Subject: Straight header for 2 mm hard metric backplanes

We build industrial and telecom racks and need a straight male header for their backplanes, IEC 61076-4-101 type B19: 19 columns at 2 mm, with signal rows a to e filled. Outer ground rows z and f stay empty for now, but a later order may fill them without new tooling. We need 500,000 headers a year. This is a cheap product. Cards are plugged at commissioning and pulled only for repair.

Card side: the receptacle takes posts 0.5 x 0.4 mm with tips 8.2 mm above the board. It needs 2.5 mm of straight post to wipe, runs between guides 11.8 mm apart and stops 2.9 to 3.0 mm above the board. It can arrive 1 mm off across the rows and must be centred before contacts touch. Plugging may take 75 N. A neighbouring module does the keying.

Board side: 1.6 to 3.2 mm thick, plated holes drilled 0.7 mm and finished at 0.55 to 0.65 mm. We cannot solder at this stage, and a damaged header must come out without heat. Our press gives 5 kN.

Room: 17 mm wide, 15 mm above the board, 4.5 mm beyond its mounting face. Modules stand end to end every 38 mm without losing a column. The side walls of our existing modules run 0.4 mm past their floor at one end and stop 0.4 mm short at the other; yours must lap with them.

Each contact carries 1.5 A at 20 °C and 1 A at 70 °C, adds at most 10 mΩ, and keeps 0.8 mm from the next. Test voltage is 750 V rms. Before mounting, a contact must resist 4.9 N along its axis. Range is -55 to +125 °C; plastics to UL 94 V-0.

We have plating lines, wire forming, turning, stamping, moulding and automatic assembly, with regular suppliers of resin, strip, wire and machined parts.

---

**What the brief turns into**

- There are 95 contacts a header, so 47.5 million a year. The contact must come off a reel and go in many at a time.
- Plugging at 75 N is 75 / 95 = 0.79 N a contact. Pressing into the board is far heavier: 5 kN / 95 = 53 N is available for each.
- The holes vary by 0.10 mm, and the joint must hold across that range without solder.
- The 2 mm grid and the 0.8 mm gap limit every contact to less than 1.2 mm wide along the row.

**Holding in a hole that varies by 0.10 mm**

1. **A springy tail, not a solid one.** A solid pin that grips a 0.65 mm hole must be about 0.67 mm across. In a 0.55 mm hole it cuts 0.06 mm a side into copper only (0.70 - 0.55) / 2 = 0.075 mm thick. The tail is therefore an eye of the needle, with two legs that bend inward.

2. **Eye size.** The eye is 0.76 mm wide, or 0.77 mm across its rounded corners. It closes by 0.22 mm in the smallest hole and 0.12 mm in the largest. The 0.32 mm opening keeps about 0.10 and 0.20 mm, so the legs never meet.

3. **Rounded edges.** The solid ends of the eye are 0.5 x 0.4 mm. Square, they measure 0.64 mm across corners and will not enter a 0.55 mm hole. With R0.15 edges they measure 0.53 mm.

4. **Eye position and tail length.** The widest point sits 1.05 mm into the board, inside even a 1.6 mm one. The tail reaches 3.7 mm, so 0.5 mm shows behind a 3.2 mm board for the removal tool. Its tapered tip finds the smallest hole from 0.17 mm off centre.

**One strip for post, grip and tail**

5. **Flat strip, not wire.** The contact needs a 0.5 mm post, a wide shoulder and a pierced eye. Strip 0.4 mm thick gives all three in one blank and sets the post's thickness. The socket then runs on the smooth rolled faces, not on sheared edges.

6. **Phosphor bronze, spring temper.** The legs need spring and the path needs conductivity. From post tip to eye, 0.115 µΩ·m x 9.25 mm / 0.19 mm² gives about 5.6 mΩ, or 13 mW at 1.5 A.

7. **Shoulder 1.1 mm wide.** Neighbours are 2.0 - 1.1 = 0.9 mm apart. At 1.2 mm the gap would be exactly 0.8 mm, with nothing left for plating and moulding scatter.

8. **The press pushes on metal.** The shank is 0.8 mm wide and the post 0.5 mm, which leaves a step that stands 0.05 mm proud of the floor. The tool meets this step before the plastic. I estimate 34 N a pin in the smallest hole, still to be tested. With a tool slot of 0.55 to 0.6 mm the step offers 0.10 to 0.08 mm², so it sees 340 to 425 MPa. The eye's legs, 0.149 mm² together at their thinnest, see about 230 MPa. I assume a yield of 550 MPa.

**Getting 95 pins into plastic without scraping the gold**

9. **Pins stitched in, not moulded in.** Moulding around pins means loading 95 of them for every shot, and one bad pin scraps the header. Pressing them into a finished housing keeps both processes fast.

10. **Post first, from the board side.** Tail first, the 1.1 mm shoulder could not pass the 0.8 mm slot. Post first, the post clears its passage by at least 0.06 mm on the gilded faces and 0.03 mm on the flanks.

11. **A cross-shaped cavity.** The post uses the middle. The shank uses the two ends of a slot 0.38 mm wide, 0.02 mm tighter than the strip, which keeps the pin upright. Barbs 0.86 and then 0.90 mm wide bite the 0.8 mm slot by 0.03 and 0.05 mm a side, so the second pair cuts fresh plastic.

12. **All seven rows are moulded.** The 133 cavities are alike, so rows z and f can be filled later from the same mould.

**Guiding the card while losing no column**

13. **Two walls, open ends.** The last column is only 1 mm from the module boundary. End walls of 0.8 mm would cost 1.6 mm of length, most of a column. The floor is 37.9 mm long for a 38 mm place. Both walls are shifted 0.4 mm along it to lap with the neighbours, and the bevelled corners keep 0.06 mm clear.

14. **Ribs centre the receptacle.** Eighteen upright ribs on each wall stand 11.8 mm apart at the floor. They lie between the columns, which leaves grooves for posts in rows z and f. Their 45° ends catch a receptacle 1.27 mm off to either side. Full guidance starts 4.0 mm before the post tips.

15. **Stand-off ribs.** Six ribs between the rows, and the long edges of the floor outside them, seat on the board, with channels 0.3 mm deep over the cavities. The pins' shoulders stay 0.1 mm clear of the board, so the plastic sets the height.

**Making**

- **Housing:** injection moulded in PBT with 30% glass, V-0 grade. Without soldering heat, a costlier high-temperature resin buys nothing. A straight pull suffices: pockets and side recesses open toward the board, guide ribs toward the card. Tall faces have 0.5° of draft; the gripping slots and the floor's edges have none. The gate is on the floor's left edge, clear of the stacking faces. Eighteen ejector seats are sunk 0.3 mm into the two outer ribs, so their marks cannot lift the header off the board.
- **Pin:** progressive stamping, with edges and tips coined, then plated on the carrier: nickel all over, gold flash on the post, tin on the tail. Pins lie across the strip at 2 mm, the housing's own pitch. The eye's legs are narrower than the strip is thick, so coining inserts must hold them during piercing.
- **Bought in:** resin, strip and plating metals. There are no screws, clips or seals.

**Assembly**

1. Lay the housing in a nest, board side up.
2. Grip 19 pins, cut them from the carrier and press them post first into one row, to a set depth.
3. Repeat for the other four signal rows; leave z and f empty.
4. Check height, tip position and insulation; sample the retention; pack in trays.

**Check against the brief**

- Grid, post section and 8.2 mm tips: met as drawn, at 2 mm, 0.5 x 0.4 mm and 8.2 mm.
- Straight post of 2.5 mm: met, 4.4 mm.
- Receptacle stop at 2.9 to 3.0 mm: met as drawn. The floor is at 2.95 mm; the pin steps are at 3.00 mm, right at the limit, so scatter would take some past it. They must stand less proud, and their height in production is to be checked.
- Centring from 1 mm off: met, 1.27 mm.
- Room: met, at 15.4 of 17 mm wide, 13.45 of 15 mm above the board and 3.7 of 4.5 mm beyond its mounting face.
- Place of 38 mm, lapping walls, no lost column: met, with 19 columns on 37.9 mm and walls shifted 0.4 mm.
- Rows z and f without new tooling: met for the mould, with 133 cavities. Pressing a full header would take 34 N x 133 = 4.5 kN, to be tested before such an order.
- Gap of 0.8 mm: met as drawn, at 0.9 mm; I estimate 0.83 mm with scatter, so the shoulder cannot grow and the tolerances must be added up before release.
- Contact resistance of 10 mΩ: the pin has 5.6 mΩ; the joint in the board is to be tested.
- Current at both temperatures, 750 V, and the temperature range: to be tested.
- V-0: the resin grade is rated; its rating at our thinnest walls is to be confirmed.
- Plugging at 75 N: to be tested with the receptacle.
- Press of 5 kN: 34 N x 95 = 3.2 kN, to be tested.
- Hold without solder: the eye is 0.11 mm wider than the largest hole; its grip there, also after 125 °C, is to be tested.
- Retention of 4.9 N, and removal without heat: to be tested.
- Price: not costed.
- 500,000 headers a year: 2.5 million row strokes; the machines for them are to be worked out.

**Weak spots still open**

- If friction in the holes is a third higher, the press force nears 45 N a pin and, under a 0.6 mm tool slot, the step reaches its yield. This is the first thing to test; the slot must then be held to 0.55 mm, for 450 MPa.
- The shoulder lands on only 0.08 mm² of plastic, so the stitching machine's stroke must set the depth.
- At the floor's ends the plastic is 0.50 mm thick behind the widest barbs and 0.31 mm beside the pockets. If trial pressing cracks it, the barbs must be narrower.
- Gold flash suits a card that is seldom pulled. Hundreds of matings would need thicker gold.

design.py (build123d, millimetres) builds the pieces and their assembly, and ends with product, the parts list, where each made piece names the folder of its shop programs. Its other words: bodies: what moves as one, the first standing still; joins: how the copies of a body hold; order: each copy with the way it comes from, and how far; part_of: the larger machine; yearly: how many are made in a year; spec: the ratings, loads, sizes and flows of such a product; tools: tool points with their payload.

FILE: design.py
"""2 mm hard metric backplane header, type B19: 95 press-fit pins in a moulded housing, board side up."""
from build123d import *


# Grid and envelope: IEC 61076-4-101 type B19 male
PITCH = 2.0
COLUMNS = 19
ROWS = 7                    # z, a to e, f
LOADED_ROWS = 5             # a to e; the ground rows stay empty
LENGTH = 37.9               # modules stack at 38
WIDTH = 15.4
HEIGHT = 13.45              # from the wall rims to the ribs that seat on the backplane
FLOOR = 2.95                # from the backplane to the face that stops the receptacle
POST_REACH = 8.2            # first mating level, from the backplane
TAIL_REACH = 3.7

# Housing
DRAFT = 0.5
WALL = 0.95                 # at its root
NEST, NEST_BEVEL = 0.4, 0.3  # the walls stand out at one end and back at the other
GUIDE_GAP, GUIDE_W = 11.8, 0.7  # the guide ribs centre the receptacle
RIM_LAND, LEAD_IN = 0.45, 1.4
RECESS_H, RECESS_DEPTH, RECESS_RIB, RECESS_R = 2.65, 0.25, 0.7, 0.2
RECESS_SPANS = (1, 3)       # columns to a recess, on the left and on the right wall
CHANNEL_W, CHANNEL_DEPTH = 1.2, 0.3
EJECTOR_D, EJECTOR_PITCH, EJECTORS = 1.1, 2 * PITCH, 9
FLUTE_W, FLUTE_DEPTH = 1.2, 0.2
POCKET_W, POCKET_L, POCKET_DRAFT = 0.55, 1.25, 1  # at its floor
POCKET_DEPTH = 0.65         # its floor backs the pin's shoulder
PASSAGE_L = 0.6             # as wide as the pocket, so that the gilded post goes through untouched
SLOT_W, SLOT_L, SLOT_ENTRY = 0.38, 0.8, 0.1  # its two ends grip the shank's edges and hold the pin upright

# Pin
STRIP = 0.4                 # spring temper
POST_W, POST_R = 0.5, 0.08  # 0.5 x 0.4 with coined edges, for the sockets of IEC 61076-4-101
TIP_W, TIP_T, TIP_R = 0.2, 0.16, 0.05  # both tips are coined to a taper on all four sides
POST_TAPER, TAIL_TAPER = 0.8, 0.6
SHANK_W = SLOT_L
STEP_PROUD = 0.05           # the press-in tool meets the step from post to shank before it meets the floor
BARBS = ((-1.2, 0.86), (-0.5, 0.9))  # crest from the seat, width: the second bites beyond the first one's track
BARB_RAMP, BARB_BACK = 0.3, 0.05
SHOULDER_W, SHOULDER_H, SHOULDER_R = 1.1, 0.85, 0.15  # stays 0.1 clear of the board, and over 0.8 of the next pin (IEC 61076-4-101)
NECK_W, NECK_L = 0.44, 0.2  # the lead beyond the eye is as wide
# Press-in zone: IEC 60352-5, for a plated hole of 0.55 to 0.65 in a board from 1.6 thick
SWELL_W, SWELL_L = 0.76, 1.9
EDGE_R = 0.15               # coined, so that the legs slide on the barrel; the smallest hole then takes a width of 0.53
EYE_W, EYE_L, EYE_R = 0.32, 1.7, 0.06  # the legs are 0.44 together and the solid ends 0.5 wide

FLOOR_Z = HEIGHT - FLOOR
FLUTE_Z = FLOOR_Z + FLUTE_DEPTH
CHANNEL_Z = HEIGHT - CHANNEL_DEPTH
SEAT_Z = CHANNEL_Z - POCKET_DEPTH
LAST_COLUMN = (COLUMNS - 1) * PITCH / 2
POST_END = HEIGHT - POST_REACH - SEAT_Z
TAIL_END = HEIGHT + TAIL_REACH - SEAT_Z
STEP = FLOOR_Z - STEP_PROUD - SEAT_Z
EYE_AT = SHOULDER_H + NECK_L + SWELL_L / 2


def contact_cavity():
    """A pocket for the pin's shoulder, a passage for its post, and across that a slot, with a funnel, for its shank."""
    seat = Plane.XY.offset(SEAT_Z)
    with BuildPart() as cavity:
        with BuildSketch(seat):
            Rectangle(POCKET_W, POCKET_L)
        extrude(amount=POCKET_DEPTH, taper=-POCKET_DRAFT)
        with BuildSketch(seat):
            Rectangle(POCKET_W, PASSAGE_L)
        extrude(amount=FLUTE_Z - SEAT_Z, taper=DRAFT)
        with BuildSketch(seat):
            Rectangle(SLOT_W, SLOT_L)
        extrude(amount=FLUTE_Z - SEAT_Z)
        with BuildSketch(seat):
            Rectangle(SLOT_W + SLOT_ENTRY, SLOT_L + SLOT_ENTRY)
        with BuildSketch(seat.offset(-SLOT_ENTRY)):
            Rectangle(SLOT_W, SLOT_L)
        loft()
    return cavity.part


def make_housing():
    end, side = LENGTH / 2, WIDTH / 2
    inner, toe = side - WALL, side - RIM_LAND
    cavity = contact_cavity()
    with BuildPart() as housing:
        # Half of the floor, with ends that nest in the next module
        with BuildSketch(Plane.XY.offset(FLOOR_Z)):
            Polygon((0, -end), (inner - NEST_BEVEL, -end), (inner, -end - NEST), (side, -end - NEST),
                    (side, end - NEST), (inner, end - NEST), (inner - NEST_BEVEL, end), (0, end), align=None)
        extrude(amount=FLOOR)

        # Mating side: a shallow flute a row
        with BuildSketch(Plane.XZ):
            with Locations((0, FLOOR_Z)), GridLocations(PITCH, 0, ROWS, 1):
                Trapezoid(FLUTE_W, FLUTE_DEPTH, 45, align=(Align.CENTER, Align.MIN))
        extrude(amount=LENGTH, both=True, mode=Mode.SUBTRACT)

        # Wall, with its guide ribs and their lead-in
        with BuildSketch(Plane.XY.offset(FLOOR_Z)):
            with Locations((side - WALL / 2, -NEST)):
                Rectangle(WALL, LENGTH)
        extrude(amount=-FLOOR_Z, taper=DRAFT)
        with BuildSketch(Plane.XY.offset(FLUTE_Z)):
            with Locations((GUIDE_GAP / 2, 0)), GridLocations(0, PITCH, 1, COLUMNS - 1):
                Rectangle(toe - GUIDE_GAP / 2, GUIDE_W, align=(Align.MIN, Align.CENTER))
        extrude(amount=-FLUTE_Z, taper=DRAFT)
        with BuildSketch(Plane.XZ):
            Polygon((0, 0), (toe, 0), (toe - LEAD_IN, LEAD_IN), (0, LEAD_IN), align=None)
        extrude(amount=LENGTH, both=True, mode=Mode.SUBTRACT)
        mirror(about=Plane.YZ)

        # Board side: a channel a row between stand-off ribs, and ejector seats in the two outer ribs
        with BuildSketch(Plane.XY.offset(HEIGHT)):
            with GridLocations(PITCH, 0, ROWS, 1):
                Rectangle(CHANNEL_W, 2 * LENGTH)
            with Locations((0, PITCH / 2)), GridLocations(LOADED_ROWS * PITCH, EJECTOR_PITCH, 2, EJECTORS):
                Circle(EJECTOR_D / 2)
        extrude(amount=-CHANNEL_DEPTH, mode=Mode.SUBTRACT)

        # Recesses along the board edge of both walls
        with BuildSketch(Plane.XY.offset(HEIGHT)):
            for x, span in zip((-side, side), RECESS_SPANS):
                with Locations([(x, (first + span // 2) * PITCH - LAST_COLUMN) for first in range(0, COLUMNS, span)]):
                    RectangleRounded(2 * RECESS_DEPTH, span * PITCH - RECESS_RIB, RECESS_R)
        extrude(amount=-RECESS_H, taper=DRAFT, mode=Mode.SUBTRACT)

        with GridLocations(PITCH, PITCH, ROWS, COLUMNS):
            add(cavity, mode=Mode.SUBTRACT)
    return housing.part


def eye_opening():
    """The eye in the flat, along y: two arcs between round ends."""
    ends = (EYE_AT - EYE_L / 2 + EYE_R, EYE_AT + EYE_L / 2 - EYE_R)
    with BuildSketch() as opening:
        with BuildLine():
            flank = ThreePointArc((EYE_R, ends[0]), (EYE_W / 2, EYE_AT), (EYE_R, ends[1]))
            mirror(flank, about=Plane.YZ)
            for y, way in zip(ends, (-1, 1)):
                ThreePointArc((-EYE_R, y), (0, y + way * EYE_R), (EYE_R, y))
        make_face()
    return opening.sketch


def make_pin(pierced=True):
    """Along z, with the shoulder's seat at 0: post, barbed shank, shoulder, neck, eye, lead."""
    barbs = [point for crest, width in BARBS
             for point in ((SHANK_W / 2, crest - BARB_RAMP), (width / 2, crest), (SHANK_W / 2, crest + BARB_BACK))]
    lead_end, post_end = TAIL_END - TAIL_TAPER, POST_END + POST_TAPER
    eye = eye_opening()
    with BuildPart() as pin:
        # Tail, with its edges coined round
        with BuildSketch(Plane.YZ):
            with Locations((0, SHOULDER_H)):
                Rectangle(NECK_W, lead_end - SHOULDER_H, align=(Align.CENTER, Align.MIN))
            with BuildLine():
                swell = ThreePointArc((NECK_W / 2, EYE_AT - SWELL_L / 2), (SWELL_W / 2, EYE_AT), (NECK_W / 2, EYE_AT + SWELL_L / 2))
                Line(swell @ 0, swell @ 1)
            make_face()
            mirror(about=Plane.YZ)
        extrude(amount=STRIP / 2, both=True)
        fillet([edge for edge in pin.edges() if edge.bounding_box().size.Z > NECK_L / 2], EDGE_R)

        # Shank and shoulder
        with BuildSketch(Plane.YZ) as shank:
            Polygon((0, STEP), (SHANK_W / 2, STEP), *barbs, (SHANK_W / 2, 0), (SHOULDER_W / 2, 0),
                    (SHOULDER_W / 2, SHOULDER_H), (0, SHOULDER_H), align=None)
            mirror(about=Plane.YZ)
            fillet(shank.vertices().group_by(Axis.Y)[-1], SHOULDER_R)
        extrude(amount=STRIP / 2, both=True)

        # Post
        with BuildSketch(Plane.XY.offset(STEP)):
            RectangleRounded(STRIP, POST_W, POST_R)
        extrude(amount=post_end - STEP)

        # Tips
        for root, tip, width, radius in ((post_end, POST_END, POST_W, POST_R), (lead_end, TAIL_END, NECK_W, EDGE_R)):
            with BuildSketch(Plane.XY.offset(root)):
                RectangleRounded(STRIP, width, radius)
            with BuildSketch(Plane.XY.offset(tip)):
                RectangleRounded(TIP_T, TIP_W, TIP_R)
            loft()

        if pierced:
            with BuildSketch(Plane.YZ):
                add(eye)
            extrude(amount=STRIP, both=True, mode=Mode.SUBTRACT)
    return pin.part


if __name__ == "__main__":
    housing, pin = make_housing(), make_pin()
    assembly = Compound(children=[
        Location() * housing,  # Housing-1
        *[Pos(0, 0, SEAT_Z) * place * pin for place in GridLocations(PITCH, PITCH, LOADED_ROWS, COLUMNS)],  # Pin
    ])

PINS = [f"Pin-{n + 1}" for n in range(LOADED_ROWS * COLUMNS)]
product = {
    "name": "2 mm hard metric backplane header, type B19",
    "yearly": 500000,
    "part_of": "backplane",
    "pieces": {
        "Housing": {"folder": "housing", "material": "PBT-GF30 V0", "finish": "#e9e4de plastic"},
        "Pin": {"folder": "pin", "material": "phosphor bronze", "finish": "tin"},  # only the tail is tinned, the post is gilded
    },
    "bodies": {"header": ["Housing-1", *PINS]},
    "joins": [[name, "Housing-1", "press"] for name in PINS],  # only the shank is tight, and its barbs bite the ends of the slot
    "order": [
        {"put": ["Housing-1"]},
        # A row at a time, post first; the stitching machine's stroke brings the shoulders just onto their seats
        *[{"put": PINS[row * COLUMNS:(row + 1) * COLUMNS], "from": [0, 0, 1], "travel": 10} for row in range(LOADED_ROWS)],
    ],
    "spec": {
        "size": [LENGTH + NEST, WIDTH, HEIGHT + TAIL_REACH],
        "grams": 5,
        "mates": [["Housing-1", "IEC 61076-4-101 type B19 male"], ["Pin-1", "IEC 60352-5 press-in zone"]],
        # With the power off, a tool pushes the tails out of the board from behind; the housing is only guided
        "swap": {"pull": [0, 0, -1], "grip": "Housing-1", "tools": True},
        "amps": {"Pin-1": 1.5},  # each pin alike, at 20 C
        "loads": [{"on": "Pin-1", "newtons": 4.9, "way": [0, 0, 1]}],  # rated retention of a pin
    },
}
